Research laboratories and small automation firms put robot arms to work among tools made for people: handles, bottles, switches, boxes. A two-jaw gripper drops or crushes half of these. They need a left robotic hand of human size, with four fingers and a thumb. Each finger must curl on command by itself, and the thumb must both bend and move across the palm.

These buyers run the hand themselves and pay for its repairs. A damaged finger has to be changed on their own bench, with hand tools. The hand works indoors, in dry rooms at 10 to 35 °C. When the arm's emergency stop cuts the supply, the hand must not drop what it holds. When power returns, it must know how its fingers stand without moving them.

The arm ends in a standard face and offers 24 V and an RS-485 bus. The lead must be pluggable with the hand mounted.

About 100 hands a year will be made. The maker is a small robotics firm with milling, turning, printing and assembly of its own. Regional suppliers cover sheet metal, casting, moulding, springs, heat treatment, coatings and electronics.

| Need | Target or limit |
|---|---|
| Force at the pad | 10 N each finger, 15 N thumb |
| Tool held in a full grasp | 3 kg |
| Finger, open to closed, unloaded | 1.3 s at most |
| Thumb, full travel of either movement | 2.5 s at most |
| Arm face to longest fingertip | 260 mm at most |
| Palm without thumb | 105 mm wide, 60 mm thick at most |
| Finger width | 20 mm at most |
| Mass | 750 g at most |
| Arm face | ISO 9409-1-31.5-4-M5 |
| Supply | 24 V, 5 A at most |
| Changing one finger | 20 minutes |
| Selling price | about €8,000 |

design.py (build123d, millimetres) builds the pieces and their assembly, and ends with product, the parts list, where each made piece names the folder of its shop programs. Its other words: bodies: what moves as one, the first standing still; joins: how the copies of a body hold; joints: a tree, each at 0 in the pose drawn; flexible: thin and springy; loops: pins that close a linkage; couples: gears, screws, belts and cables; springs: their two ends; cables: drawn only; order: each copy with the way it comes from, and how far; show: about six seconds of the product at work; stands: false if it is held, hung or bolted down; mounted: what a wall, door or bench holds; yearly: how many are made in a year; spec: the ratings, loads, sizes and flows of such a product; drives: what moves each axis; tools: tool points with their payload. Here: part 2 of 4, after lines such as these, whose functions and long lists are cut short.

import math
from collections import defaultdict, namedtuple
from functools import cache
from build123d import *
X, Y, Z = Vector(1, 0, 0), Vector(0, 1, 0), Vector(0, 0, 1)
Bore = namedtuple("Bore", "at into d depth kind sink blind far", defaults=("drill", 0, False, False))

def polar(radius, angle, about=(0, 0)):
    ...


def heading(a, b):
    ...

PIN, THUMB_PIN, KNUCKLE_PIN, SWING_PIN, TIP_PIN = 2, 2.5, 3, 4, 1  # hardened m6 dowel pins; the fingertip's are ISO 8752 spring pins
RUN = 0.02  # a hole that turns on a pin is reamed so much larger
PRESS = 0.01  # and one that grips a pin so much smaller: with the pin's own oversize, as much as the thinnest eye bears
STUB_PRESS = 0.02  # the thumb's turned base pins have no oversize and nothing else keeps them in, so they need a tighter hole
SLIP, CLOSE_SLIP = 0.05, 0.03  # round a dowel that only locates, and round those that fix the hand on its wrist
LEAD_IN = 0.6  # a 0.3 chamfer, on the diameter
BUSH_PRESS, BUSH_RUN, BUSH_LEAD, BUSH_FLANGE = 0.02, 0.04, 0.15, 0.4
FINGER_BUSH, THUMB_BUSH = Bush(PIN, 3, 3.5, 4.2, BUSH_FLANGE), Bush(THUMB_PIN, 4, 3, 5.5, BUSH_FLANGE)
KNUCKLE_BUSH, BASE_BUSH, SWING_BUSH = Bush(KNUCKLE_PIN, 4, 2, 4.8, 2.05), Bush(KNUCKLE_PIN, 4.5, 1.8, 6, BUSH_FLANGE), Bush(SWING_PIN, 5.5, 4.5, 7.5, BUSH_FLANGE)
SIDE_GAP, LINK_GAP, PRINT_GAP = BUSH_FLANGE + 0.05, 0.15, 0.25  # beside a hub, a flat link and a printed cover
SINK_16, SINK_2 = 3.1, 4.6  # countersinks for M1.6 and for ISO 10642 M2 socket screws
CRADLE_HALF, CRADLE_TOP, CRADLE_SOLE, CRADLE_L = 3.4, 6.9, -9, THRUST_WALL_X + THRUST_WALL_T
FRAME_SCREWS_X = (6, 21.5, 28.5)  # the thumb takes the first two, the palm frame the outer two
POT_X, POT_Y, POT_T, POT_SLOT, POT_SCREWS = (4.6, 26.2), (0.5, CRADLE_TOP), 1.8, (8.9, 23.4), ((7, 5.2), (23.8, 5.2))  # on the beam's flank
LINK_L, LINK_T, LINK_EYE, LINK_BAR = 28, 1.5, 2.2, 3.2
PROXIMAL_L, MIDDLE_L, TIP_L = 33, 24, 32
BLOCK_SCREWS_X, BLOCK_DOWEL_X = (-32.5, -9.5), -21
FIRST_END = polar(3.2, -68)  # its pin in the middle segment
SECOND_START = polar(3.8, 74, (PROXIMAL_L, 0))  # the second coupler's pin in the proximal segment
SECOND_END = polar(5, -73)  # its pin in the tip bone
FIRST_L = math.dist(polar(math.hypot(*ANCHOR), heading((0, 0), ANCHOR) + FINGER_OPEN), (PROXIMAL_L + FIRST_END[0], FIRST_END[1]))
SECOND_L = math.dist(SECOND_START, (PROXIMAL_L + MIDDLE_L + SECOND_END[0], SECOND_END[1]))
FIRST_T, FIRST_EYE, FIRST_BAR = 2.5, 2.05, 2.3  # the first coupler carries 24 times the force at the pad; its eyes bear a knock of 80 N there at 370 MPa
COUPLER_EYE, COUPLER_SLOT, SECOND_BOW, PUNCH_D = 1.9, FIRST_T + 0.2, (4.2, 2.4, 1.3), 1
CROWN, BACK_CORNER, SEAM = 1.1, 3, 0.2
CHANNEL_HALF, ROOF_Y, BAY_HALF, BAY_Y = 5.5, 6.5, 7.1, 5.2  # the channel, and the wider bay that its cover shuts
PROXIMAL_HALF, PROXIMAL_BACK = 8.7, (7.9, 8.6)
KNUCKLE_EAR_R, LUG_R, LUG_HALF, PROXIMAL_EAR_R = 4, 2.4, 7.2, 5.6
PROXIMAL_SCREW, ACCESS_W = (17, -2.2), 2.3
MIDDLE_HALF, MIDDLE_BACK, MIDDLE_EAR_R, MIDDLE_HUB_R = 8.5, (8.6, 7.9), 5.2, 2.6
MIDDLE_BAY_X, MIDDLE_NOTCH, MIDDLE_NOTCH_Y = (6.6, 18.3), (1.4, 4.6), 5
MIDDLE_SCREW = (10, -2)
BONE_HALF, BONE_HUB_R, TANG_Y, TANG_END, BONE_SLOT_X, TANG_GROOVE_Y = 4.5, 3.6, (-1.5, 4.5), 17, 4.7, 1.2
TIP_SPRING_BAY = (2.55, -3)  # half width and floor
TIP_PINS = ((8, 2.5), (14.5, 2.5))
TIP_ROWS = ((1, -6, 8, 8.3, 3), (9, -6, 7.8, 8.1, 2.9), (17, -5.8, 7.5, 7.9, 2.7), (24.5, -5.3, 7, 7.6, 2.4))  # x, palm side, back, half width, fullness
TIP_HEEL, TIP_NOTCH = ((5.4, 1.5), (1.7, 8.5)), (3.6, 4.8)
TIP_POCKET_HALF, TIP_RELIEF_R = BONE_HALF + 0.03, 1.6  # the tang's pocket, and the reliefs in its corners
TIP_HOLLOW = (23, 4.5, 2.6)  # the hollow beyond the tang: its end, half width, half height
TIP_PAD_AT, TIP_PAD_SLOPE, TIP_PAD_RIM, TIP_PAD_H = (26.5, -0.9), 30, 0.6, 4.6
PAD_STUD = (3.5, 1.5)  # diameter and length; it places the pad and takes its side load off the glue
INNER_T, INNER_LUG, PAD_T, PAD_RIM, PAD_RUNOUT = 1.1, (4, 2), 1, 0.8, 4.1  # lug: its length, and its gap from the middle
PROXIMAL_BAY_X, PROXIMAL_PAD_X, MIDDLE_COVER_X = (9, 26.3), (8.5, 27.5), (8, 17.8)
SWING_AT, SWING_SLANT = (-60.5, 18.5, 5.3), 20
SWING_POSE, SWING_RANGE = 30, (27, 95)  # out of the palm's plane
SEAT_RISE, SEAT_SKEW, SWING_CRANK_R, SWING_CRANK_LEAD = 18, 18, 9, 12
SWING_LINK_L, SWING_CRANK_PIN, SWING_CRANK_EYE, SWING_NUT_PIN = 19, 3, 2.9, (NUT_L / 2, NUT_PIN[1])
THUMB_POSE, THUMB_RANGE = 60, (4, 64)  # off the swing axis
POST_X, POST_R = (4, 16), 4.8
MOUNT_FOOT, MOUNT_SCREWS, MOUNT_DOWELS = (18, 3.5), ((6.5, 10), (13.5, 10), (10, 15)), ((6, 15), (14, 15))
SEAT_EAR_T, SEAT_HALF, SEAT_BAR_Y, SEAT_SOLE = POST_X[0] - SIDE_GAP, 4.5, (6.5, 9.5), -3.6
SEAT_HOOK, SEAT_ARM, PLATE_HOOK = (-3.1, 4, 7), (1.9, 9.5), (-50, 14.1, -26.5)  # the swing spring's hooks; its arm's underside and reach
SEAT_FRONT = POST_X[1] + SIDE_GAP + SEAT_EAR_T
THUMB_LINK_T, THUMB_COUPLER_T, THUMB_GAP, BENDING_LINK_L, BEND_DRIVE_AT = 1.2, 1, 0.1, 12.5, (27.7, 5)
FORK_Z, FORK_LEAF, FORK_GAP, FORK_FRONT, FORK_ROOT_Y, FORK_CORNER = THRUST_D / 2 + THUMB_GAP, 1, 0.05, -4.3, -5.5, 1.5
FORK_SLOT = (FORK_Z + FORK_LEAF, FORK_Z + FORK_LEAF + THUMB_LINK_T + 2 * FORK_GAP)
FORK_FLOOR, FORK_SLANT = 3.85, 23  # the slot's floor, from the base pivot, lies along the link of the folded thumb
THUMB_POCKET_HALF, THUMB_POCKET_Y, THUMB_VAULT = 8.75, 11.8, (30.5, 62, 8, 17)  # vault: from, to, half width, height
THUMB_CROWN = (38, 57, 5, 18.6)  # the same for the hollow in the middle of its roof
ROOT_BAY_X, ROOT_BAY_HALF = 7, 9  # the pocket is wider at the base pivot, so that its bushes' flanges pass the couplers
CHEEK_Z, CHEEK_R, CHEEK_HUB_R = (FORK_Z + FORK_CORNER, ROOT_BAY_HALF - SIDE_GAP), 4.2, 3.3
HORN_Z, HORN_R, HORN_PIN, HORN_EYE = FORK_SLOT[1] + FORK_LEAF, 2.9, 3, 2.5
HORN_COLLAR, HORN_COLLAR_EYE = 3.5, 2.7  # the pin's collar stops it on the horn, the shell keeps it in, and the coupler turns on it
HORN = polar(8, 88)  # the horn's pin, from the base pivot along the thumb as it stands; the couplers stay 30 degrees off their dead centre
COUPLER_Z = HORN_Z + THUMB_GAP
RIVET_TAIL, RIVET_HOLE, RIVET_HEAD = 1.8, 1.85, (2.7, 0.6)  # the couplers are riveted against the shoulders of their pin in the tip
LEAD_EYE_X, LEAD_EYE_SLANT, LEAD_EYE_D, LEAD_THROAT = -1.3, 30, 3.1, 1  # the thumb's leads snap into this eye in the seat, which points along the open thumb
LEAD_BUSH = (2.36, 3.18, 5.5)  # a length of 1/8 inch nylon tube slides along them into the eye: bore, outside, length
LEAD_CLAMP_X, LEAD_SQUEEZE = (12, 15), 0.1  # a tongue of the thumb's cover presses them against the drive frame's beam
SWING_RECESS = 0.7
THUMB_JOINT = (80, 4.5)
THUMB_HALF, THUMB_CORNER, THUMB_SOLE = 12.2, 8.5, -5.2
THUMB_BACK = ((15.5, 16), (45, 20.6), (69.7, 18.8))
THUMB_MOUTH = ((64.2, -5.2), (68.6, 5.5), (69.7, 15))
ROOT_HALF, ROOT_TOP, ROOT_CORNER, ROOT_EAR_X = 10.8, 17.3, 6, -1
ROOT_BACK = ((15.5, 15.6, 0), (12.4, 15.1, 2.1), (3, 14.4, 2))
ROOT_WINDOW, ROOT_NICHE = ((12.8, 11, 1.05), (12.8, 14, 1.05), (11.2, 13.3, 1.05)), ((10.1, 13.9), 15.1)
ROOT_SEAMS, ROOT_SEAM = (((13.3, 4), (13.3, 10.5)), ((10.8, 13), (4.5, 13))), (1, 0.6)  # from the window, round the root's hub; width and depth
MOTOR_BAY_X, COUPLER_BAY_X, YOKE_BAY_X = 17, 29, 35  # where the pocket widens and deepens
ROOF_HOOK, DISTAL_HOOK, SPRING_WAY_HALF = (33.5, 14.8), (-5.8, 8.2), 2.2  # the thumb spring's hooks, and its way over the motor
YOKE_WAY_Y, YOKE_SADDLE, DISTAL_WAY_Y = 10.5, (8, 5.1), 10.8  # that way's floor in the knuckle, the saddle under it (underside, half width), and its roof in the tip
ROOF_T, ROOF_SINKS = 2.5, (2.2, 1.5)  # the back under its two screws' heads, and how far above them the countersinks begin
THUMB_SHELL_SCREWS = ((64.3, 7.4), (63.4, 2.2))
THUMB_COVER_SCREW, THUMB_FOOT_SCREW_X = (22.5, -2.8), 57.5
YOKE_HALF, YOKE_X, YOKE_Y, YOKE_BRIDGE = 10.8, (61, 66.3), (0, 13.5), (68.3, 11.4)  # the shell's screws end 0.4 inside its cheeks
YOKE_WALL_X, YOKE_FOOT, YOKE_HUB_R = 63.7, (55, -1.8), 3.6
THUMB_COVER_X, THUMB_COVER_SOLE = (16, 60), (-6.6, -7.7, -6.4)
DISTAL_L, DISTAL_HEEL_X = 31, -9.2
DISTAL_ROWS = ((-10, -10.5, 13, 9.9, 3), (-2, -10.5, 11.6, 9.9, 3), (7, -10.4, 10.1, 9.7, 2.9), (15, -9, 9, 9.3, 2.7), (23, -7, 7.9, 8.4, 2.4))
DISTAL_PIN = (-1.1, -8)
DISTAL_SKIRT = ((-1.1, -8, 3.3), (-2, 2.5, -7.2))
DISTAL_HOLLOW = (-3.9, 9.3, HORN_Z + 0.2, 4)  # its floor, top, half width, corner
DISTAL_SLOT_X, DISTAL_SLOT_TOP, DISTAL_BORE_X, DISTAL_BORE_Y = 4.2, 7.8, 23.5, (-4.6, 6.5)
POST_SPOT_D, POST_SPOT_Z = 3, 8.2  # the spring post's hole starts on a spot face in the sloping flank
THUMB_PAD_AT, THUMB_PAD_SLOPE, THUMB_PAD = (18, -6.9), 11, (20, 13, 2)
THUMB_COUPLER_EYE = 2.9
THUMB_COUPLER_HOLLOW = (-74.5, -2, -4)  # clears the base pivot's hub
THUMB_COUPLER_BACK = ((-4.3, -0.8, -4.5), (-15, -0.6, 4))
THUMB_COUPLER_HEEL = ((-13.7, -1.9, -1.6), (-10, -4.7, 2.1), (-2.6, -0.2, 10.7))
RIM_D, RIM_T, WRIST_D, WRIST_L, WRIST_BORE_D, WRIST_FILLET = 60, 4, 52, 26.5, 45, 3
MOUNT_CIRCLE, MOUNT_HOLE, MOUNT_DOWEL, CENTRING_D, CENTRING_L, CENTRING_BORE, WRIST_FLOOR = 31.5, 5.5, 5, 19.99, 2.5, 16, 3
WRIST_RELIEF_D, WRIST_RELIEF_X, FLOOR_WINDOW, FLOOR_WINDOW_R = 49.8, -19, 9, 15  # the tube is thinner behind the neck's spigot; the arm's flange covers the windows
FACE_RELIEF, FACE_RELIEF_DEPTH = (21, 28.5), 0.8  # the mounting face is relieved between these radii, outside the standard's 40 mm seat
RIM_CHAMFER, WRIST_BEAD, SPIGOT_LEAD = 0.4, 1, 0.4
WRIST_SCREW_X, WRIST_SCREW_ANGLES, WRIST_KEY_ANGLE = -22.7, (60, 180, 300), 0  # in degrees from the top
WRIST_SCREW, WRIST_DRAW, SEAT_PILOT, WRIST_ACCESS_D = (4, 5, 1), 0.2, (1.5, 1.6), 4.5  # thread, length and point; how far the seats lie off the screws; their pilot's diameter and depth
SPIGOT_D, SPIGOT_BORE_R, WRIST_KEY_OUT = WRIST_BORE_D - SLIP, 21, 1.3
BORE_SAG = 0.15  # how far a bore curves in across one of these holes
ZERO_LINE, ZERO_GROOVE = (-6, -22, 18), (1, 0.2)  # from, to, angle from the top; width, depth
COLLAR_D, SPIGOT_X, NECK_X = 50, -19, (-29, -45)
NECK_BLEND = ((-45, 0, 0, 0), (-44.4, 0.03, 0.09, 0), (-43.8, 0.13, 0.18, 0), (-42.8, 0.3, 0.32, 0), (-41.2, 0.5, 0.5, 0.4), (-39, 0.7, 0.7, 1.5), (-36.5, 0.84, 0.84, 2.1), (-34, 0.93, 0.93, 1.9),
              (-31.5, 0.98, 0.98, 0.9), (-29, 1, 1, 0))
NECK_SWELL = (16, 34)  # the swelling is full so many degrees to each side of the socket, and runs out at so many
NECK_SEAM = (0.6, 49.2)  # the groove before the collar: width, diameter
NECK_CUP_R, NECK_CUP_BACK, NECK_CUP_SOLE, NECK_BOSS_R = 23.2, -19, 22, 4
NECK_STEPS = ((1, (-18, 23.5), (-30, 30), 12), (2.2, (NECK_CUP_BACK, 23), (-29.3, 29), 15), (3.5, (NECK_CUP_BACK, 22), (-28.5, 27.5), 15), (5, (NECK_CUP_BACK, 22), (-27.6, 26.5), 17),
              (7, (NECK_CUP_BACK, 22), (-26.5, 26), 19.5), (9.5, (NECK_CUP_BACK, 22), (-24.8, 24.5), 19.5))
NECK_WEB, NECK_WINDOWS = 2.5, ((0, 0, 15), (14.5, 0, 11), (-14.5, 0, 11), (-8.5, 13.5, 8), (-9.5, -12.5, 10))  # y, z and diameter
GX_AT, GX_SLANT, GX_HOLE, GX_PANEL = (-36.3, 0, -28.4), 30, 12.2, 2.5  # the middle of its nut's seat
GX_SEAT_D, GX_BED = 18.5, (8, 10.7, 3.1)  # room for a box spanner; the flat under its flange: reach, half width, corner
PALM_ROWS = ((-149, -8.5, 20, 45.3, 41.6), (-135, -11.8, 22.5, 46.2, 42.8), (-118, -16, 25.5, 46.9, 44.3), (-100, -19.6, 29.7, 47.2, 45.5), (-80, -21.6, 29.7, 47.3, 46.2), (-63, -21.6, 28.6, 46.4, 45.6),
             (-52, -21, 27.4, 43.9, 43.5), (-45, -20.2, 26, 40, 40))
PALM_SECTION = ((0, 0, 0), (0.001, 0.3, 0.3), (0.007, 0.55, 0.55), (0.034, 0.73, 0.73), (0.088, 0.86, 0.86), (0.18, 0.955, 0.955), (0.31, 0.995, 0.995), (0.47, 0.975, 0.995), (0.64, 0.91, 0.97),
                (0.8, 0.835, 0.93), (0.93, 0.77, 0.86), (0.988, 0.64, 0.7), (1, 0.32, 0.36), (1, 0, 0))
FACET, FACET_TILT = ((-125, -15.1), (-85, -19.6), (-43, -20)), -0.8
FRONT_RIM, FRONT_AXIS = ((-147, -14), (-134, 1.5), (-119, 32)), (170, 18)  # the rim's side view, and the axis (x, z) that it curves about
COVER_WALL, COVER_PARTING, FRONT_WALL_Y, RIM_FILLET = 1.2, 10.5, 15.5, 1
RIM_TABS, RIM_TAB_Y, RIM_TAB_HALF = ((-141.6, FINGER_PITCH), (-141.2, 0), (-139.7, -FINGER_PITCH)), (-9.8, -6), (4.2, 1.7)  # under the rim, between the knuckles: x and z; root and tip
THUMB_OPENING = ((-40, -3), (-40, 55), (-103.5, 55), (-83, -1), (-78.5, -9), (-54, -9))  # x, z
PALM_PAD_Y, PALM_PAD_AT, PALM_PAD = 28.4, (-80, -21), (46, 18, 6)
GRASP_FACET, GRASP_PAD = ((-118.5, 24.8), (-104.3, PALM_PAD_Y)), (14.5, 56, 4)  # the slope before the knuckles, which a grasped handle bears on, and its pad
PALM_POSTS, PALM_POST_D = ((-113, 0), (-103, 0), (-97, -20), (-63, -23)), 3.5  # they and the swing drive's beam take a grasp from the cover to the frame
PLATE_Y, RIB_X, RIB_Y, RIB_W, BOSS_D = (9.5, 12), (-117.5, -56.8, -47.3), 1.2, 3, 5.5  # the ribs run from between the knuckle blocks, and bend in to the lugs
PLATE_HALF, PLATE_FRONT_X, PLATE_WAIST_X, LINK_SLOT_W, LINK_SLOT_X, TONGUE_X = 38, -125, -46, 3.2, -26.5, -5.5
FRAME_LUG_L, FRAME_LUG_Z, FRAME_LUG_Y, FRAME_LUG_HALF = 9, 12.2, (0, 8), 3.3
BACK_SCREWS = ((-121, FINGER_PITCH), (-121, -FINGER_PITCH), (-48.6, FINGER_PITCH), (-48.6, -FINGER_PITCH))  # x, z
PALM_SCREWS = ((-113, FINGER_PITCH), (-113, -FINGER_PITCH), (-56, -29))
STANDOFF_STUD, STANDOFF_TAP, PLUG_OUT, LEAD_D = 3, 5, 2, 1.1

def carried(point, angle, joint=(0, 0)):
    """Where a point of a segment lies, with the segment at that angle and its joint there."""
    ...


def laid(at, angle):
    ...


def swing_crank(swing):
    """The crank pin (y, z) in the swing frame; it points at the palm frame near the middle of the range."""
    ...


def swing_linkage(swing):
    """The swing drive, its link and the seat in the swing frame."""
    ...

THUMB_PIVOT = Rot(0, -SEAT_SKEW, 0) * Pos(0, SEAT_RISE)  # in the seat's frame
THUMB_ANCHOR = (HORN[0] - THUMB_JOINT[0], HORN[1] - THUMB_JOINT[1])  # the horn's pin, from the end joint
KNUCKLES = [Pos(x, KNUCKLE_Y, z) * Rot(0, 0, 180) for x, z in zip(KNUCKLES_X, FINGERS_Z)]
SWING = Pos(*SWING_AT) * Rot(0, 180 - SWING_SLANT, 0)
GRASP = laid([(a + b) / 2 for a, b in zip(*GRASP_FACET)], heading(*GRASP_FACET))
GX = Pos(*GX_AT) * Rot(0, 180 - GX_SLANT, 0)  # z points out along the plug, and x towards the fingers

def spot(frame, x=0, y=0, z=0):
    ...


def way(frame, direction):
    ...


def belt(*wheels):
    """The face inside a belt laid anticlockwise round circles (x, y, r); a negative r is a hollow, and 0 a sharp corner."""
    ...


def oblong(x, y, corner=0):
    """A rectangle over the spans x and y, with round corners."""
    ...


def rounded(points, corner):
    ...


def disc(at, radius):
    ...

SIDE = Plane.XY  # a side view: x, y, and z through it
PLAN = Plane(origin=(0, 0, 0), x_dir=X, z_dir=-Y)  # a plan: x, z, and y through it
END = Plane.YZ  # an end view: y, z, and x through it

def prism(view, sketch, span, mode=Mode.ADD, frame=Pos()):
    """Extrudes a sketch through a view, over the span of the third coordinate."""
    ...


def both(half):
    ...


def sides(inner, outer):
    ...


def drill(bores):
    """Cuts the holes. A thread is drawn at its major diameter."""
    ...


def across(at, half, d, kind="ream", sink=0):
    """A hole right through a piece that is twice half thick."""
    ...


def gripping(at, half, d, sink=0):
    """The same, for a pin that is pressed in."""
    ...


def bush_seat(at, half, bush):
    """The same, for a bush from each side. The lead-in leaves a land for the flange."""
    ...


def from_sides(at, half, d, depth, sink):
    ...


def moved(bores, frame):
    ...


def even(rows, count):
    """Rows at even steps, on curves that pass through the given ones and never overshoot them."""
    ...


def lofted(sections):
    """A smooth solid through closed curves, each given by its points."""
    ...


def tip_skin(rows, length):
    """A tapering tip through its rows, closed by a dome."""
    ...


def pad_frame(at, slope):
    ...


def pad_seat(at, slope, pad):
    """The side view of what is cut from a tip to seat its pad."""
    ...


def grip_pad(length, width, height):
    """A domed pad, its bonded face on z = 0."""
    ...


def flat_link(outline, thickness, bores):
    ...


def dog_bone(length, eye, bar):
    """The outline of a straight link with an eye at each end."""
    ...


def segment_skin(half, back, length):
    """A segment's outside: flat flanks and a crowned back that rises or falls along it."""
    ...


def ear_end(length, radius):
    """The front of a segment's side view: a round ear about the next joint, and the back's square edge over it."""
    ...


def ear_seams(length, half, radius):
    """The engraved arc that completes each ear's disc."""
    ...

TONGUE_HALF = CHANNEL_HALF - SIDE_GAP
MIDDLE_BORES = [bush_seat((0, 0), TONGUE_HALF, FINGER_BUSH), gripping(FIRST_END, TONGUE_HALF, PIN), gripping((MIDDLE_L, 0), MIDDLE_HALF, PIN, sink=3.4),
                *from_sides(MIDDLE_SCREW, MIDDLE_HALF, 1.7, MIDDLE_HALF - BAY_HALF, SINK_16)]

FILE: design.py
def make_middle_segment():
    recess = PROXIMAL_EAR_R + SEAM
    with BuildPart() as segment:
        segment_skin(MIDDLE_HALF, MIDDLE_BACK, MIDDLE_L)
        prism(SIDE, belt((0, 0, MIDDLE_HUB_R), (*FIRST_END, COUPLER_EYE + 0.2), (recess, -MIDDLE_EAR_R, 0), *ear_end(MIDDLE_L, MIDDLE_EAR_R), (SEAM, 12, 0), (1.5, PROXIMAL_EAR_R + 1.4, 1.5 - SEAM), (1.25, 4, -1.5)),
              both(MIDDLE_HALF + 1), Mode.INTERSECT)
        for span in sides(TONGUE_HALF, MIDDLE_HALF):  # the tongue lies between the proximal segment's ears
            prism(SIDE, oblong((-recess, recess), (-3 * recess, recess), recess - 0.001), span, Mode.SUBTRACT)
        prism(PLAN, oblong(MIDDLE_BAY_X, both(BAY_HALF), 1.5), (-6, BAY_Y), Mode.SUBTRACT)
        prism(PLAN, oblong((MIDDLE_BAY_X[0], MIDDLE_L + 8), both(BONE_HALF + SIDE_GAP), 1.5), (-6, ROOF_Y), Mode.SUBTRACT)
        prism(PLAN, oblong((-5, MIDDLE_BAY_X[1]), both(COUPLER_SLOT / 2)), (-6, ROOF_Y), Mode.SUBTRACT)
        prism(PLAN, oblong((-5, MIDDLE_NOTCH[0]), both(MIDDLE_NOTCH[1]), 1.5), (MIDDLE_NOTCH_Y, 12), Mode.SUBTRACT)
        ear_seams(MIDDLE_L, MIDDLE_HALF, MIDDLE_EAR_R)
        drill(MIDDLE_BORES)
    return segment.part


TIP_BONE_BORES = [bush_seat((0, 0), BONE_HALF, FINGER_BUSH), gripping(SECOND_END, BONE_HALF, PIN), *[bore for at in TIP_PINS for bore in from_sides(at, BONE_HALF, TIP_PIN, BONE_HALF - TIP_SPRING_BAY[0], 0)]]


def make_tip_bone():
    low, high = TANG_Y[0] + 0.03, TANG_Y[1] - 0.03
    with BuildPart() as bone:
        prism(SIDE, belt((0, 0, BONE_HUB_R), (*SECOND_END, COUPLER_EYE + 0.2), (TIP_HEEL[0][0], low - 1.5, -1.5), (TANG_END - 1, low + 1, 1), (TANG_END - 1, high - 1, 1), (3, high - 2, 2)), both(BONE_HALF))
        prism(PLAN, oblong((-8, BONE_SLOT_X), both(COUPLER_SLOT / 2), 1.25), (-8, 8), Mode.SUBTRACT)
        prism(PLAN, oblong((-8, BONE_SLOT_X), both(TIP_SPRING_BAY[0]), 1.3), (TIP_SPRING_BAY[1], 8), Mode.SUBTRACT)
        prism(PLAN, oblong((0, TANG_END), both(TIP_SPRING_BAY[0])), (TANG_GROOVE_Y, 8), Mode.SUBTRACT)  # takes the spring's leg, and keeps the fine pin holes short
        drill(TIP_BONE_BORES)
    return bone.part


TIP_PAD = pad_frame(TIP_PAD_AT, TIP_PAD_SLOPE)
FINGERTIP_BORES = [*[bore for at in TIP_PINS for bore in from_sides(at, TIP_ROWS[0][3], TIP_PIN, TIP_ROWS[0][3] - BONE_HALF, 0)],
                   *moved([Bore((0, 0, 0), -Z, PAD_STUD[0] + 0.1, PAD_STUD[1] + 0.2, blind=True)], TIP_PAD)]


def make_fingertip():
    skin = tip_skin(TIP_ROWS, TIP_L)
    with BuildPart() as tip:
        add(skin)
        prism(SIDE, rounded([(-2, -9), (TIP_HEEL[0][0], -9), *TIP_HEEL, (-2, TIP_HEEL[1][1])], 0), both(10), Mode.SUBTRACT)
        prism(SIDE, oblong(both(15), both(10)), (0, 10), Mode.SUBTRACT, TIP_PAD)
        prism(PLAN, oblong((-5, TIP_NOTCH[0]), both(TIP_NOTCH[1]), 1.5), (0, 12), Mode.SUBTRACT)
        with BuildSketch(END):
            with Locations((sum(TANG_Y) / 2, 0)):
                Rectangle(TANG_Y[1] - TANG_Y[0], 2 * TIP_POCKET_HALF)
                with GridLocations(TANG_Y[1] - TANG_Y[0] - 1.35 * TIP_RELIEF_R, 2 * TIP_POCKET_HALF - 1.35 * TIP_RELIEF_R, 2, 2):
                    Circle(TIP_RELIEF_R)
        extrude(amount=TANG_END + 0.3, mode=Mode.SUBTRACT)
        prism(END, belt(*[(sum(TANG_Y) / 2, z, TIP_HOLLOW[2]) for z in both(TIP_HOLLOW[1] - TIP_HOLLOW[2])]), (0, TIP_HOLLOW[0]), Mode.SUBTRACT)
        drill(FINGERTIP_BORES)
    return tip.part


def make_tip_pad():
    """What the seat cuts off the fingertip's nose, on a rim. Its bonded face lies on z = 0."""
    nose = Pos(0, 0, TIP_PAD_RIM) * TIP_PAD.inverse() * tip_skin(TIP_ROWS, TIP_L)
    with BuildPart() as pad:
        add(nose)
        split(bisect_by=Plane.XY.offset(TIP_PAD_RIM))
        extrude(pad.faces().filter_by(Plane.XY).sort_by(Axis.Z)[0], amount=TIP_PAD_RIM, dir=-Z)
        prism(SIDE, disc((0, 0), PAD_STUD[0] / 2), (-PAD_STUD[1], 0))
    return pad.part


FIRST_COUPLER_BORES = [across((x, 0), FIRST_T / 2, PIN + RUN) for x in (0, FIRST_L)]
SECOND_COUPLER_BORES = [across((x, 0), LINK_T / 2, PIN + RUN) for x in (0, SECOND_L)]


def make_first_coupler():
    return flat_link(dog_bone(FIRST_L, FIRST_EYE, FIRST_BAR), FIRST_T, FIRST_COUPLER_BORES)


def make_second_coupler():
    x, y, half = SECOND_BOW  # it bows over the middle joint's pin
    end_joint = (PROXIMAL_L + MIDDLE_L, 0)  # and dips under the spring on the end joint's
    coil = polar(math.dist(SECOND_START, end_joint), heading(SECOND_START, end_joint) - heading(SECOND_START, carried(SECOND_END, 0, end_joint)))
    outline = belt((0, 0, COUPLER_EYE), (x, y - half - 1.8, -1.8), (SECOND_L - 4, -half - 3, -3), (SECOND_L, 0, COUPLER_EYE), (*coil, TIP_SPRING_BAY[1]), (x, y + half - 4.4, 4.4))
    return flat_link(outline, LINK_T, SECOND_COUPLER_BORES)


def inner_cover(span, half, face, screw):
    """The plate that shuts a segment's channel, with a lug for the screw from each flank."""
    with BuildPart() as cover:
        prism(PLAN, oblong(span, both(half), 1.5), (face, face + INNER_T))
        for lug in sides(INNER_LUG[1], BAY_HALF - PRINT_GAP):
            prism(SIDE, belt((screw[0] - INNER_LUG[0] / 2, face + INNER_T, 0), (screw[0] + INNER_LUG[0] / 2, face + INNER_T, 0), (*screw, INNER_LUG[0] / 2)), lug)
        drill([across(screw, BAY_HALF, 1.3, "drill")])
    return cover.part


def make_proximal_cover():
    return inner_cover((PROXIMAL_BAY_X[0] + PRINT_GAP, PROXIMAL_BAY_X[1] - PRINT_GAP), BAY_HALF - PRINT_GAP, -PROXIMAL_EAR_R, PROXIMAL_SCREW)


def make_middle_cover():
    return inner_cover(MIDDLE_COVER_X, MIDDLE_HALF - 1, -MIDDLE_EAR_R - INNER_T, MIDDLE_SCREW)


def flat_pad(length, width, corner):
    with BuildPart() as pad:
        with BuildSketch():
            RectangleRounded(length, width, corner)
        extrude(amount=PAD_T)
    return pad.part


def make_proximal_pad():
    return flat_pad(PROXIMAL_PAD_X[1] - PROXIMAL_PAD_X[0], 2 * PROXIMAL_HALF - 0.2, 1)


def make_middle_pad():
    return flat_pad(MIDDLE_COVER_X[1] - MIDDLE_COVER_X[0] - 1, 2 * MIDDLE_HALF - 3, 1.5)


def ring(bore, outside, length):
    """A plain ring, centred on the origin."""
    with BuildPart() as part:
        with BuildSketch():
            Circle(outside / 2)
            Circle(bore / 2, mode=Mode.SUBTRACT)
        extrude(amount=length / 2, both=True)
    return part.part


def flanged_bush(bush):
    """Its flange lies on z = 0, and its shank points down."""
    with BuildPart() as part:
        prism(SIDE, disc((0, 0), (bush.seat + BUSH_PRESS) / 2), (-bush.length, 0))
        chamfer(part.edges().sort_by(Axis.Z)[0], BUSH_LEAD)
        prism(SIDE, disc((0, 0), bush.flange_d / 2), (0, bush.flange))
        Hole((bush.pin + BUSH_RUN) / 2)
    return part.part


def make_finger_bush():
    return flanged_bush(FINGER_BUSH)


def make_knuckle_bush():
    return flanged_bush(KNUCKLE_BUSH)


def make_thumb_bush():
    return flanged_bush(THUMB_BUSH)


def make_base_bush():
    return flanged_bush(BASE_BUSH)


def make_swing_bush():
    return flanged_bush(SWING_BUSH)


# ---------------------------------------------------------------- the thumb's pieces
MOUNT_SOLE = PLATE_Y[1] - SWING_AT[1]
THUMB_MOUNT_BORES = [Bore((POST_X[1], 0, 0), -X, SWING_BUSH.seat, POST_X[1] - POST_X[0], "ream", SWING_BUSH.seat + LEAD_IN, far=True),
                     *[Bore((x, MOUNT_SOLE, z), Y, PIN + SLIP, MOUNT_FOOT[1], "ream", PIN + LEAD_IN) for x, z in MOUNT_DOWELS], *[Bore((x, MOUNT_SOLE, z), Y, 2.2, MOUNT_FOOT[1]) for x, z in MOUNT_SCREWS]]


def make_thumb_mount():
    reach, top = MOUNT_FOOT[0], MOUNT_SOLE + MOUNT_FOOT[1]
    with BuildPart() as mount:
        prism(END, belt((MOUNT_SOLE, -2.5, 0), (0, 0, POST_R), (top + 1.5, POST_R + 1.6, -1.5), (top - 1, reach - 1, 1), (MOUNT_SOLE, reach, 0)), POST_X)
        drill(THUMB_MOUNT_BORES)
    return mount.part


SEAT_CRANK = swing_crank(90)
SEAT_HORN = carried(HORN, THUMB_POSE)
SEAT_AXIS_BORES = [Bore((SEAT_FRONT, 0, 0), -X, SWING_PIN - PRESS, SEAT_FRONT, "ream", SWING_PIN + LEAD_IN), Bore((SEAT_FRONT, *SEAT_CRANK), -X, SWING_CRANK_PIN - PRESS, SEAT_EAR_T, "ream")]
SEAT_POST_BORE = Bore((0, *SEAT_HOOK[1:]), X, PIN, SEAT_EAR_T)
SEAT_CHEEK_BORES = moved([across((0, 0), CHEEK_Z[1], KNUCKLE_PIN - STUB_PRESS, sink=KNUCKLE_PIN + LEAD_IN), gripping(SEAT_HORN, HORN_Z, HORN_PIN)], THUMB_PIVOT)
LEAD_EYE = THUMB_PIVOT * laid((LEAD_EYE_X, sum(SEAT_BAR_Y) / 2 - SEAT_RISE), -LEAD_EYE_SLANT) * Rot(-90, 0, 0)  # z points up the thumb, and y across it
LEAD_EYE_BORES = moved([across((0, 0), LEAD_BUSH[2] / 2, LEAD_EYE_D, "drill")], LEAD_EYE)


def make_thumb_seat():
    low, high = (y - SEAT_RISE for y in SEAT_BAR_Y)
    with BuildPart() as seat:
        prism(SIDE, belt((-CHEEK_R, low, 0), (CHEEK_R, low, 0), (0, 0, CHEEK_R), (*SEAT_HORN, HORN_R)), both(CHEEK_Z[1]), frame=THUMB_PIVOT)
        prism(PLAN, oblong(both(15), both(FORK_Z)), (high, 15), Mode.SUBTRACT, THUMB_PIVOT)
        prism(PLAN, oblong((FORK_FRONT, 15), both(CHEEK_Z[0]), FORK_CORNER), (FORK_ROOT_Y, 15), Mode.SUBTRACT, THUMB_PIVOT)
        for span in sides(*FORK_SLOT):
            prism(SIDE, Rot(0, 0, FORK_SLANT) * oblong(both(15), (FORK_FLOOR, 15)), span, Mode.SUBTRACT, THUMB_PIVOT)
        for span in sides(HORN_Z, CHEEK_Z[1]):  # the couplers lie outside the horns
            prism(SIDE, belt((CHEEK_R + 3, 0, 0), (CHEEK_R + 3, 15, 0), (-15, 15, 0), (-15, -3, 0), (-CHEEK_R - 3, -3, 0), (0, 0, -CHEEK_HUB_R)), span, Mode.SUBTRACT, THUMB_PIVOT)
        prism(SIDE, oblong((0, SEAT_FRONT), SEAT_BAR_Y), both(SEAT_HALF))
        prism(SIDE, oblong((0, SEAT_EAR_T), (SEAT_SOLE, SEAT_BAR_Y[1])), both(SEAT_HALF))
        prism(END, belt((SEAT_BAR_Y[1], -SEAT_HALF, 0), (SEAT_BAR_Y[1], SEAT_HALF, 0), (0, 0, SEAT_HALF), (*SEAT_CRANK, SWING_CRANK_EYE), (0, -SEAT_HALF - 3, -3)), (SEAT_FRONT - SEAT_EAR_T, SEAT_FRONT))
        prism(SIDE, oblong((0, SEAT_EAR_T), (SEAT_ARM[0], SEAT_BAR_Y[1])), (0, SEAT_ARM[1]))
        prism(PLAN, oblong((-15, LEAD_EYE_X), both(LEAD_THROAT / 2)), (low, high), Mode.SUBTRACT, THUMB_PIVOT)
        drill([*SEAT_AXIS_BORES, *SEAT_CHEEK_BORES, SEAT_POST_BORE, *LEAD_EYE_BORES])
    return seat.part


HORN_PIN_L, HORN_COLLAR_L, BASE_PIN_L, STUB_LEAD = COUPLER_Z + THUMB_COUPLER_T - FORK_Z, THUMB_GAP + THUMB_COUPLER_T, ROOT_HALF - CHEEK_Z[0], 0.15


def pulling_thread(length):
    return across((0, 0), length / 2, 1.6, "tap")


def stub_pin(d, length, collar=None):
    """A pin that no punch can reach from behind: it is drawn by its thread. collar: its diameter and length, at the lower end."""
    with BuildPart() as pin:
        Cylinder(d / 2, length)
        if collar:
            prism(SIDE, disc((0, 0), collar[0] / 2), (-length / 2, collar[1] - length / 2))
        rims = pin.edges().filter_by(GeomType.CIRCLE).sort_by(Axis.Z)
        chamfer([rims[0], rims[-1]], STUB_LEAD)
        drill([pulling_thread(length)])
    return pin.part


def make_horn_pin():
    return stub_pin(HORN_PIN, HORN_PIN_L, (HORN_COLLAR, HORN_COLLAR_L))


def make_base_pin():
    return stub_pin(KNUCKLE_PIN, BASE_PIN_L)


RIVET_HALF = COUPLER_Z + THUMB_COUPLER_T


def shouldered_pin(end_d, end_l):
    """The couplers' pin, with what stands out beyond each coupler."""
    with BuildPart() as pin:
        Cylinder(THUMB_PIN / 2, 2 * COUPLER_Z)
        Cylinder(RIVET_TAIL / 2, 2 * RIVET_HALF)
        for span in sides(RIVET_HALF, RIVET_HALF + end_l):
            prism(SIDE, disc((0, 0), end_d / 2), span)
    return pin.part


def make_coupler_rivet():
    return shouldered_pin(*RIVET_HEAD)


def arch(half, top, corner):
    """An end view of the thumb: flat flanks under a rounded back."""
    return belt((-15, -half, 0), (top - corner, corner - half, corner), (top - corner, half - corner, corner), (-15, half, 0))


RAIL_TOP = BEND_DRIVE_AT[1] - CRADLE_SOLE
ROOF_SCREWS = [(BEND_DRIVE_AT[0] - x, RAIL_TOP + ROOF_T, 0) for x in FRAME_SCREWS_X[:2]]
THUMB_PROXIMAL_BORES = [across((0, 0), ROOT_HALF, BASE_BUSH.seat),
                        *[bore for at in (*THUMB_SHELL_SCREWS, THUMB_COVER_SCREW) for bore in from_sides(at, THUMB_HALF, 1.7, THUMB_HALF - YOKE_HALF, SINK_16)],
                        *[Bore((x, y + rise, z), -Y, 2.2, ROOF_T + rise, "drill", SINK_2 + 2 * rise) for (x, y, z), rise in zip(ROOF_SCREWS, ROOF_SINKS)], Bore((ROOF_HOOK[0], THUMB_VAULT[3] + 3, 0), -Y, PIN, 3)]

def make_thumb_proximal():
    back = Edge.make_three_point_arc(*THUMB_BACK)
    centre, rear = back.arc_center, THUMB_BACK[0][0]
    with BuildPart() as shell:
        revolve(Pos(centre.X) * END.location * arch(THUMB_HALF, centre.Y + back.radius, THUMB_CORNER), Axis(centre, Z), 360)
        with BuildSketch() as side:
            with BuildLine():
                ThreePointArc(*THUMB_MOUTH)
                Polyline(THUMB_MOUTH[2], (THUMB_MOUTH[2][0], 25), (rear, 25), (rear, THUMB_SOLE), THUMB_MOUTH[0])
            make_face()
        extrude(amount=THUMB_HALF + 1, both=True, mode=Mode.INTERSECT)
        add(thumb_root())
        prism(SIDE, belt(*ROOT_WINDOW), both(THUMB_HALF), Mode.SUBTRACT)
        for ends in ROOT_SEAMS:
            for span in sides(ROOT_HALF - ROOT_SEAM[1], ROOT_HALF):
                prism(SIDE, belt(*[(*end, ROOT_SEAM[0] / 2) for end in ends]), span, Mode.SUBTRACT)
        for span, half in (((-10, 75), THUMB_POCKET_HALF), ((-10, ROOT_BAY_X), ROOT_BAY_HALF), ((MOTOR_BAY_X, 75), YOKE_HALF + 0.05)):
            prism(PLAN, oblong(span, both(half), 3), (-10, THUMB_POCKET_Y), Mode.SUBTRACT)
        prism(PLAN, oblong((-10, BEND_DRIVE_AT[0]), both(CRADLE_HALF + 0.1)), (0, RAIL_TOP), Mode.SUBTRACT)  # the drive frame's groove; its end takes the thrust
        prism(PLAN, oblong((BEND_DRIVE_AT[0] - 5, BEND_DRIVE_AT[0]), both(CRADLE_HALF + 2.1), 2), (0, RAIL_TOP), Mode.SUBTRACT)
        prism(PLAN, oblong(ROOT_NICHE[0], both(CRADLE_HALF + 1.6), 1.5), (0, ROOT_NICHE[1]), Mode.SUBTRACT)
        for start, end, half, height in (THUMB_VAULT, THUMB_CROWN):
            prism(PLAN, oblong((start, end), both(half), 3), (0, height), Mode.SUBTRACT)
        prism(PLAN, oblong((COUPLER_BAY_X, THUMB_VAULT[1]), both(THUMB_POCKET_HALF), 3), (0, YOKE_Y[1] + 1.5), Mode.SUBTRACT)  # the couplers rise into this
        prism(PLAN, oblong((YOKE_BAY_X, 75), both(YOKE_HALF + 0.05), 3), (-10, YOKE_Y[1]), Mode.SUBTRACT)
        prism(PLAN, oblong((YOKE_BAY_X, 75), both(SPRING_WAY_HALF)), (0, THUMB_VAULT[3]), Mode.SUBTRACT)
        drill(THUMB_PROXIMAL_BORES)
    return shell.part


def thumb_root():
    """The narrower bracket at the thumb's root, which carries the base pivot."""
    front = THUMB_BACK[0][0]
    with BuildPart() as root:
        prism(END, arch(ROOT_HALF, ROOT_TOP, ROOT_CORNER), (-10, front))
        prism(SIDE, belt((ROOT_EAR_X, 0, -THUMB_SOLE), (front, THUMB_SOLE, 0), *ROOT_BACK, (ROOT_EAR_X, 8, -THUMB_SOLE)), both(THUMB_HALF), Mode.INTERSECT)
    return root.part


THUMB_KNUCKLE_BORES = [bush_seat(THUMB_JOINT, CRADLE_HALF, THUMB_BUSH), *[Bore((*at, side * YOKE_HALF), -side * Z, 1.6, YOKE_HALF - THUMB_POCKET_HALF, "tap") for at in THUMB_SHELL_SCREWS for side in (1, -1)],
                       Bore((THUMB_FOOT_SCREW_X, THUMB_SOLE, 0), Y, 1.6, YOKE_FOOT[1] - THUMB_SOLE, "tap")]


def make_thumb_knuckle():
    x, y = THUMB_JOINT
    with BuildPart() as knuckle:
        prism(SIDE, belt((YOKE_FOOT[0], THUMB_SOLE, 0), (YOKE_WALL_X, THUMB_SOLE + 1.5, 1.5), (x - 9, y - 2.3, -3.2), (x, y, YOKE_HUB_R), (*YOKE_BRIDGE, 0),
                         (YOKE_WALL_X, YOKE_BRIDGE[1], 0), (YOKE_WALL_X, YOKE_FOOT[1], 0), (*YOKE_FOOT, 0)), both(CRADLE_HALF))
        prism(SIDE, oblong((YOKE_WALL_X, YOKE_BRIDGE[0]), (YOKE_BRIDGE[1], YOKE_Y[1])), both(YOKE_HALF))
        for span in sides(THUMB_POCKET_HALF, YOKE_HALF):  # the cheeks lie outside the couplers
            prism(SIDE, oblong(YOKE_X, YOKE_Y), span)
        prism(SIDE, oblong((YOKE_WALL_X, YOKE_BRIDGE[0]), (YOKE_SADDLE[0], YOKE_BRIDGE[1])), both(YOKE_SADDLE[1]))
        prism(END, oblong((YOKE_WAY_Y, 20), both(SPRING_WAY_HALF), 1.6), (YOKE_WALL_X, x), Mode.SUBTRACT)
        drill(THUMB_KNUCKLE_BORES)
    return knuckle.part


THUMB_FOOT_SEAT, BEAM_UNDERSIDE = THUMB_SOLE - 1.3, BEND_DRIVE_AT[1] - CRADLE_TOP


def make_thumb_cover():
    (rear, front), screw = THUMB_COVER_X, THUMB_COVER_SCREW
    with BuildPart() as cover:
        with BuildSketch():
            with BuildLine():
                ThreePointArc(*zip((rear, (rear + front) / 2, front), THUMB_COVER_SOLE))
                Polyline((front, THUMB_COVER_SOLE[2]), (front, THUMB_SOLE), (rear, THUMB_SOLE), (rear, THUMB_COVER_SOLE[0]))
            make_face()
        extrude(amount=THUMB_HALF - 0.1, both=True)
        fillet(cover.edges().filter_by(GeomType.CIRCLE), 1.1)
        prism(SIDE, oblong((LEAD_CLAMP_X[0], rear), (THUMB_COVER_SOLE[0], THUMB_SOLE)), both(CRADLE_HALF))
        prism(SIDE, oblong(LEAD_CLAMP_X, (THUMB_COVER_SOLE[0], BEAM_UNDERSIDE - LEAD_D + LEAD_SQUEEZE), 0.6), both(CRADLE_HALF))
        for lug in sides(CRADLE_HALF + POT_T + PRINT_GAP, YOKE_HALF - PRINT_GAP):
            prism(SIDE, belt((screw[0] - 2.2, THUMB_SOLE, 0), (screw[0] + 2.2, THUMB_SOLE, 0), (*screw, 2.1)), lug)
        drill([across(screw, YOKE_HALF, 1.3, "drill"), Bore((THUMB_FOOT_SCREW_X, THUMB_FOOT_SEAT - 1, 0), Y, 1.7, 2.3, "drill", SINK_16 + 2)])
    return cover.part


THUMB_DISTAL_BORES = [gripping((0, 0), DISTAL_ROWS[0][3] + 0.1, THUMB_PIN), across(DISTAL_PIN, HORN_Z, THUMB_PIN + RUN), Bore((*DISTAL_HOOK, POST_SPOT_Z), -Z, PIN, 5.3, blind=True)]


def make_thumb_distal():
    skin = tip_skin(DISTAL_ROWS, DISTAL_L)
    floor, top, half, corner = DISTAL_HOLLOW
    with BuildPart() as distal:
        add(skin)
        prism(SIDE, oblong((-15, DISTAL_HEEL_X), both(15)), both(12), Mode.SUBTRACT)
        prism(SIDE, pad_seat(THUMB_PAD_AT, THUMB_PAD_SLOPE, THUMB_PAD), both(12), Mode.SUBTRACT)
        for span in sides(HORN_Z, 12):  # the skirt, cut away over each coupler
            prism(SIDE, belt((-15, -15, 0), (DISTAL_PIN[0] + 3.5, -15, 0), *DISTAL_SKIRT, (-9.6, 5, 0), (-15, 5, 0)), span, Mode.SUBTRACT)
        prism(END, oblong((-20, top), both(half), corner), (-15, floor), Mode.SUBTRACT)
        prism(END, oblong((-20, DISTAL_SLOT_TOP), both(CRADLE_HALF + SIDE_GAP), 3), (-15, DISTAL_SLOT_X), Mode.SUBTRACT)
        prism(END, oblong(DISTAL_BORE_Y, both(CRADLE_HALF + SIDE_GAP), 3), (-15, DISTAL_BORE_X), Mode.SUBTRACT)
        prism(END, oblong((0, DISTAL_WAY_Y), both(SPRING_WAY_HALF), 1.6), (-15, floor), Mode.SUBTRACT)
        prism(SIDE, disc(DISTAL_HOOK, POST_SPOT_D / 2), (POST_SPOT_Z, 12), Mode.SUBTRACT)
        drill(THUMB_DISTAL_BORES)
    return distal.part


def make_thumb_pad():
    return grip_pad(*THUMB_PAD)


THUMB_COUPLER_BORES = [across(DISTAL_PIN, THUMB_COUPLER_T / 2, RIVET_HOLE), across(THUMB_ANCHOR, THUMB_COUPLER_T / 2, HORN_COLLAR + RUN)]
BENDING_LINK_BORES = [gripping((0, 0), THUMB_LINK_T / 2, PIN), across((BENDING_LINK_L, 0), THUMB_LINK_T / 2, HORN_PIN + RUN)]


def make_thumb_coupler():
    return flat_link(belt((*DISTAL_PIN, THUMB_COUPLER_EYE), *THUMB_COUPLER_BACK, (*THUMB_ANCHOR, HORN_COLLAR_EYE), THUMB_COUPLER_HOLLOW, *THUMB_COUPLER_HEEL), THUMB_COUPLER_T, THUMB_COUPLER_BORES)


def make_bending_link():
    return flat_link(belt((0, 0, LINK_EYE), (BENDING_LINK_L, 0, HORN_EYE)), THUMB_LINK_T, BENDING_LINK_BORES)


# ---------------------------------------------------------------- the palm's and the wrist's pieces
def round_wrist(x, radius, first, count=4):
    """Points on a circle round the wrist axis; angles run from the top towards the palm."""
    return [(x, *reversed(polar(radius, first + 360 * k / count))) for k in range(count)]


def radial(angle, radius, *sizes, shift=0, **more):
    """A hole in the plane of the wrist's screws, or so far off it, from that radius towards the axis. At a negative radius it begins beyond the axis, and leads outward."""
    out = Vector(0, *reversed(polar(1, angle)))
    return Bore(tuple(X * (WRIST_SCREW_X + shift) + out * radius), -out, *sizes, **more)


WRIST_FLANGE_BORES = [*[Bore(at, -X, MOUNT_HOLE, WRIST_FLOOR, "drill", MOUNT_HOLE + LEAD_IN) for at in round_wrist(0, MOUNT_CIRCLE / 2, 45)], Bore((0, 0, MOUNT_CIRCLE / 2), -X, MOUNT_DOWEL, WRIST_FLOOR, "ream", MOUNT_DOWEL + LEAD_IN),
                      *[Bore(at, -X, FLOOR_WINDOW, WRIST_FLOOR) for at in round_wrist(0, FLOOR_WINDOW_R, 0)[1:]]]
TUBE_WALL, ACCESS_ANGLE = (WRIST_D - WRIST_BORE_D) / 2 + BORE_SAG, WRIST_SCREW_ANGLES[2] - 180
KEYWAY_W, KEYWAY_END_X = PIN + CLOSE_SLIP, WRIST_SCREW_X + PIN - 0.3
WRIST_SCREW_BORES = [*[radial(angle, WRIST_D / 2, WRIST_SCREW[0], TUBE_WALL, "tap") for angle in WRIST_SCREW_ANGLES[:2]], radial(ACCESS_ANGLE, WRIST_D / 2, WRIST_ACCESS_D, TUBE_WALL),
                     radial(ACCESS_ANGLE, BORE_SAG - WRIST_BORE_D / 2, SEAT_PILOT[0], SEAT_PILOT[1] + BORE_SAG, sink=WRIST_SCREW[0] + 2 * BORE_SAG, blind=True, shift=WRIST_DRAW)]


def make_wrist_flange():
    with BuildPart() as flange:
        with BuildSketch():
            with BuildLine():
                Polyline((0, CENTRING_D / 2), (0, RIM_D / 2 - RIM_CHAMFER), (-RIM_CHAMFER, RIM_D / 2), (RIM_CHAMFER - RIM_T, RIM_D / 2), (-RIM_T, RIM_D / 2 - RIM_CHAMFER),
                         (-RIM_T, WRIST_D / 2 + WRIST_FILLET))
                RadiusArc((-RIM_T, WRIST_D / 2 + WRIST_FILLET), (-RIM_T - WRIST_FILLET, WRIST_D / 2), WRIST_FILLET)
                Line((-RIM_T - WRIST_FILLET, WRIST_D / 2), (WRIST_BEAD - WRIST_L, WRIST_D / 2))
                RadiusArc((WRIST_BEAD - WRIST_L, WRIST_D / 2), (-WRIST_L, WRIST_D / 2 - WRIST_BEAD), -WRIST_BEAD)
                Polyline((-WRIST_L, WRIST_D / 2 - WRIST_BEAD), (-WRIST_L, WRIST_BORE_D / 2 + SPIGOT_LEAD), (SPIGOT_LEAD - WRIST_L, WRIST_BORE_D / 2),
                         (WRIST_RELIEF_X, WRIST_BORE_D / 2), (WRIST_RELIEF_X, WRIST_RELIEF_D / 2), (-WRIST_FLOOR, WRIST_RELIEF_D / 2), (-WRIST_FLOOR, CENTRING_BORE / 2),
                         (CENTRING_L, CENTRING_BORE / 2), (CENTRING_L, CENTRING_D / 2 - SPIGOT_LEAD), (CENTRING_L - SPIGOT_LEAD, CENTRING_D / 2), (0, CENTRING_D / 2))
            make_face()
        revolve(axis=Axis.X)
        prism(END, disc((0, 0), FACE_RELIEF[1]) - disc((0, 0), FACE_RELIEF[0]), (-FACE_RELIEF_DEPTH, 0), Mode.SUBTRACT)
        prism(SIDE, oblong(ZERO_LINE[:2], both(ZERO_GROOVE[0] / 2), ZERO_GROOVE[0] / 2 - 0.001), (WRIST_D / 2 - ZERO_GROOVE[1], WRIST_D), Mode.SUBTRACT, Rot(-ZERO_LINE[2], 0, 0))
        prism(END, belt((0, SPIGOT_BORE_R, KEYWAY_W / 2), (0, SPIGOT_D / 2 + WRIST_KEY_OUT, KEYWAY_W / 2)), (-WRIST_L, KEYWAY_END_X), Mode.SUBTRACT, Rot(-WRIST_KEY_ANGLE, 0, 0))
        drill(WRIST_FLANGE_BORES + WRIST_SCREW_BORES)
    return flange.part


def palm_section(row, wall=0):
    """Points round the palm at one of its rows, from the middle of the palm side; with wall, round its inside."""
    x, back, palm, high, low = row
    back, palm = back + wall, palm - wall
    thumb_side = [(x, back + share * (palm - back), (high - wall) * width) for share, width, _ in reversed(PALM_SECTION)]
    return thumb_side + [(x, back + share * (palm - back), (wall - low) * width) for share, _, width in PALM_SECTION[1:-1]]


def palm_body(wall):
    """The palm's outside, or with wall the room in it: a loft, flattened on the back and under the pads."""
    rows = PALM_ROWS if not wall else ((PALM_ROWS[0][0] - 1, *PALM_ROWS[0][1:]), *PALM_ROWS[1:-1], (PALM_ROWS[-1][0] + 0.3, *PALM_ROWS[-1][1:3], *(half - 0.5 for half in PALM_ROWS[-1][3:])))
    skin = lofted([palm_section(row, wall) for row in even(rows, 12)])
    facet = [(x, y + wall) for x, y in FACET]
    with BuildPart() as body:
        add(skin)
        with BuildSketch(Plane.XY.rotated((FACET_TILT, 0, 0))):
            with BuildLine():
                ThreePointArc(*facet)
                Polyline(facet[2], (facet[2][0], -30), (facet[0][0], -30), facet[0])
            make_face()
        extrude(amount=50, both=True, mode=Mode.SUBTRACT)
        prism(SIDE, oblong((-150, -40), (PALM_PAD_Y - wall, 40)), both(50), Mode.SUBTRACT)
        prism(SIDE, oblong(both(20), (-wall, 10)), both(50), Mode.SUBTRACT, GRASP)
    return body.part


def front_cut(back=0):
    """Cuts off all that lies ahead of the front rim, or so far behind it."""
    rim = [(x + back, y) for x, y in FRONT_RIM]
    with BuildSketch(Plane.XY.offset(FRONT_AXIS[1])) as ahead:
        with BuildLine():
            Spline(*rim)
            Polyline(rim[-1], (-170, rim[-1][1]), (-170, rim[0][1]), rim[0])
        make_face()
    revolve(ahead.sketch, Axis((FRONT_AXIS[0], 0, FRONT_AXIS[1]), Y), mode=Mode.SUBTRACT)


@cache
def palm_skin():
    """The palm's outside, trimmed to its slanting front rim and to the neck."""
    outside = palm_body(0)
    with BuildPart() as skin:
        add(outside)
        front_cut()
        fillet(skin.faces().sort_by(Axis.X)[0].edges(), RIM_FILLET)
        prism(END, oblong(both(40), both(60)), (NECK_X[1] - PRINT_GAP, 0), Mode.SUBTRACT)
    return skin.part


def cover_blank(span, bosses, boss_span, posts=(), front_wall=False):
    """The part of the palm's wall that lies in the span of y, with its screw bosses and posts."""
    skin, room = palm_skin(), palm_body(COVER_WALL)
    with BuildPart() as hollow:
        add(room)
        if front_wall:
            front_cut(1.1 * COVER_WALL)
        for at in bosses:
            prism(PLAN, disc(at, BOSS_D / 2 + 0.3), boss_span, Mode.SUBTRACT)
        for at in posts:
            prism(PLAN, disc(at, PALM_POST_D / 2), boss_span, Mode.SUBTRACT)
    with BuildPart() as blank:
        add(skin)
        prism(PLAN, oblong((-160, 0), both(60)), span, Mode.INTERSECT)
        add(hollow.part, mode=Mode.SUBTRACT)
    return blank.part


INSERT_D, INSERT_L = 3, 4


def make_back_cover():
    blank = cover_blank((-30, COVER_PARTING - PRINT_GAP), BACK_SCREWS, (-30, PLATE_Y[0]))
    with BuildPart() as cover:
        add(blank)
        (root, tip), (wide, narrow) = RIM_TAB_Y, RIM_TAB_HALF
        for x, z in RIM_TABS:
            prism(END, rounded([(root, z - wide), (tip, z - narrow), (tip, z + narrow), (root, z + wide)], 0), (x, x + COVER_WALL))
        drill([Bore((x, PLATE_Y[0], z), -Y, INSERT_D, INSERT_L + 1.5) for x, z in BACK_SCREWS])
    return cover.part


PALM_SCREW_SEAT = PLATE_Y[1] + 2.5


def make_palm_cover():
    blank = cover_blank((COVER_PARTING, 40), PALM_SCREWS, (PLATE_Y[1], 40), PALM_POSTS, front_wall=True)
    with BuildPart() as cover:
        add(blank)
        prism(END, oblong((0, FRONT_WALL_Y), both(PLATE_HALF - 2), 2), (-140, PALM_SCREWS[0][0] - BOSS_D / 2 - 1), Mode.SUBTRACT)  # the frame and the drive links pass here
        prism(PLAN, rounded(THUMB_OPENING, 3), (0, 40), Mode.SUBTRACT)
        drill([Bore((x, PLATE_Y[1], z), Y, 2.4, 3) for x, z in PALM_SCREWS] + [Bore((x, PALM_SCREW_SEAT, z), Y, 4.2, 20) for x, z in PALM_SCREWS])
    return cover.part


def make_palm_pad():
    return flat_pad(*PALM_PAD)


def make_grasp_pad():
    blank = flat_pad(*GRASP_PAD)
    with BuildPart() as pad:
        add(blank)
        with Locations(*[((x - GRASP.position.X) / way(GRASP, X).X, z) for x, z in PALM_SCREWS[:2]]):
            Hole(BOSS_D / 2)
    return pad.part


FRAME_LUG_SCREWS = [(y, z) for y in FRAME_LUG_Y for z in both(FRAME_LUG_Z)]
WEB_T = SPIGOT_X - NECK_X[0]
WRIST_NECK_BORES = [Bore((NECK_X[0] + NECK_WEB, y, z), -X, 3.4, NECK_WEB) for y, z in FRAME_LUG_SCREWS]
NECK_DOWELS = [(sum(FRAME_LUG_Y) / 2, z) for z in both(FRAME_LUG_Z)]
NECK_DOWEL_BORES = [Bore((NECK_X[0] + NECK_WEB, *at), -X, PIN + CLOSE_SLIP, NECK_WEB, "ream", PIN + LEAD_IN, far=True) for at in NECK_DOWELS]
SPIGOT_WALL = SPIGOT_D / 2 - SPIGOT_BORE_R
SPIGOT_BORES = [*[radial(angle, SPIGOT_D / 2, *SEAT_PILOT, sink=WRIST_SCREW[0], blind=True, shift=-WRIST_DRAW) for angle in WRIST_SCREW_ANGLES[:2]],
                radial(WRIST_SCREW_ANGLES[2], SPIGOT_D / 2, WRIST_SCREW[0], SPIGOT_WALL + NECK_BOSS_R, "tap"), radial(ACCESS_ANGLE, SPIGOT_D / 2, WRIST_ACCESS_D, SPIGOT_WALL + BORE_SAG),
                radial(WRIST_KEY_ANGLE, SPIGOT_D / 2, PIN - PRESS, SPIGOT_WALL + NECK_BOSS_R, "ream", PIN + LEAD_IN)]


def make_wrist_neck():
    front = palm_section(PALM_ROWS[-1])
    sections = []
    to_round = [(COLLAR_D / 2 + 0.25) / math.hypot(y, z) - 1 for _, y, z in front]
    under_socket = [min(max((NECK_SWELL[1] - abs(heading((0, 0), (-z, y)))) / (NECK_SWELL[1] - NECK_SWELL[0]), 0), 1) / math.hypot(y, z) for _, y, z in front]
    for x, narrowing, widening, swell in NECK_BLEND:
        shrink = [1 + change * (widening if change > 0 else narrowing) + swell * share for change, share in zip(to_round, under_socket)]
        sections.append([(x, y * k, z * k) for (_, y, z), k in zip(front, shrink)])
    skin = lofted(sections)
    with BuildPart() as neck:
        add(skin)
        prism(END, disc((0, 0), WRIST_D) - disc((0, 0), NECK_SEAM[1] / 2), (NECK_X[0] - NECK_SEAM[0], NECK_X[0] + 1), Mode.SUBTRACT)
        prism(END, disc((0, 0), COLLAR_D / 2), (NECK_X[0], -WRIST_L))
        prism(END, disc((0, 0), SPIGOT_D / 2), (-WRIST_L, SPIGOT_X))
        with BuildSketch(END.offset(NECK_X[0])):
            Circle(NECK_CUP_R)
            with Locations((NECK_CUP_BACK, 0)):
                Rectangle(COLLAR_D, COLLAR_D, align=(Align.MIN, Align.CENTER), mode=Mode.INTERSECT)
            with Locations((0, -NECK_CUP_SOLE)):
                Rectangle(COLLAR_D, COLLAR_D, align=(Align.CENTER, Align.MIN), mode=Mode.INTERSECT)
        extrude(amount=NECK_X[1] - NECK_X[0], mode=Mode.SUBTRACT)
        for depth, y, z, corner in NECK_STEPS:
            prism(END, oblong(y, z, corner), (NECK_X[1], NECK_X[1] + depth), Mode.SUBTRACT)
        with BuildSketch(END.offset(SPIGOT_X)) as recess:
            Circle(SPIGOT_BORE_R)
            with Locations(*[polar(SPIGOT_BORE_R, 90 - angle) for angle in (*WRIST_SCREW_ANGLES, WRIST_KEY_ANGLE)]):
                Circle(NECK_BOSS_R, mode=Mode.SUBTRACT)
            fillet([corner for corner in recess.vertices() if corner.Y and math.hypot(corner.X, corner.Y) > SPIGOT_BORE_R - 0.01], 2.1)
        extrude(amount=NECK_WEB - WEB_T, mode=Mode.SUBTRACT)
        for y, z, d in NECK_WINDOWS:
            prism(END, disc((y, z), d / 2), (NECK_X[0], SPIGOT_X), Mode.SUBTRACT)
        prism(SIDE, disc((0, 0), GX_SEAT_D / 2), (0, 15), Mode.SUBTRACT, GX)
        prism(END, oblong(both(GX_BED[1]), (-GX_PANEL - 10, -GX_PANEL), GX_BED[2]), (-GX_BED[0], 20), Mode.SUBTRACT, GX)
        prism(SIDE, disc((0, 0), GX_HOLE / 2), (-GX_PANEL, 0), Mode.SUBTRACT, GX)
        drill([*WRIST_NECK_BORES, *NECK_DOWEL_BORES, *SPIGOT_BORES])
    return neck.part


PLATE_T = PLATE_Y[1] - PLATE_Y[0]
SWING_DRIVE = SWING * swing_linkage(SWING_POSE)["drive"]
BLOCK_SCREWS = [spot(frame, x) for frame in KNUCKLES for x in BLOCK_SCREWS_X]
FINGER_DOWELS, THUMB_DOWELS = [spot(frame, BLOCK_DOWEL_X) for frame in KNUCKLES], [spot(SWING, x, 0, z) for x, z in MOUNT_DOWELS]
SWING_SCREWS = [spot(SWING_DRIVE, x) for x in FRAME_SCREWS_X[::2]]
MOUNT_THREADS = [spot(SWING, x, 0, z) for x, z in MOUNT_SCREWS]
BLOCK_SCREW_BORES = [Bore((p.X, PLATE_Y[1], p.Z), -Y, 2.2, PLATE_T, "drill", SINK_2) for p in BLOCK_SCREWS]
BACK_SCREW_BORES = [Bore((x, PLATE_Y[1], z), -Y, 2.2, PLATE_T, "drill", SINK_2) for x, z in BACK_SCREWS]
SWING_SCREW_BORES = [Bore((p.X, PLATE_Y[0], p.Z), Y, 2.2, PLATE_T - SWING_RECESS, "drill", SINK_2) for p in SWING_SCREWS]
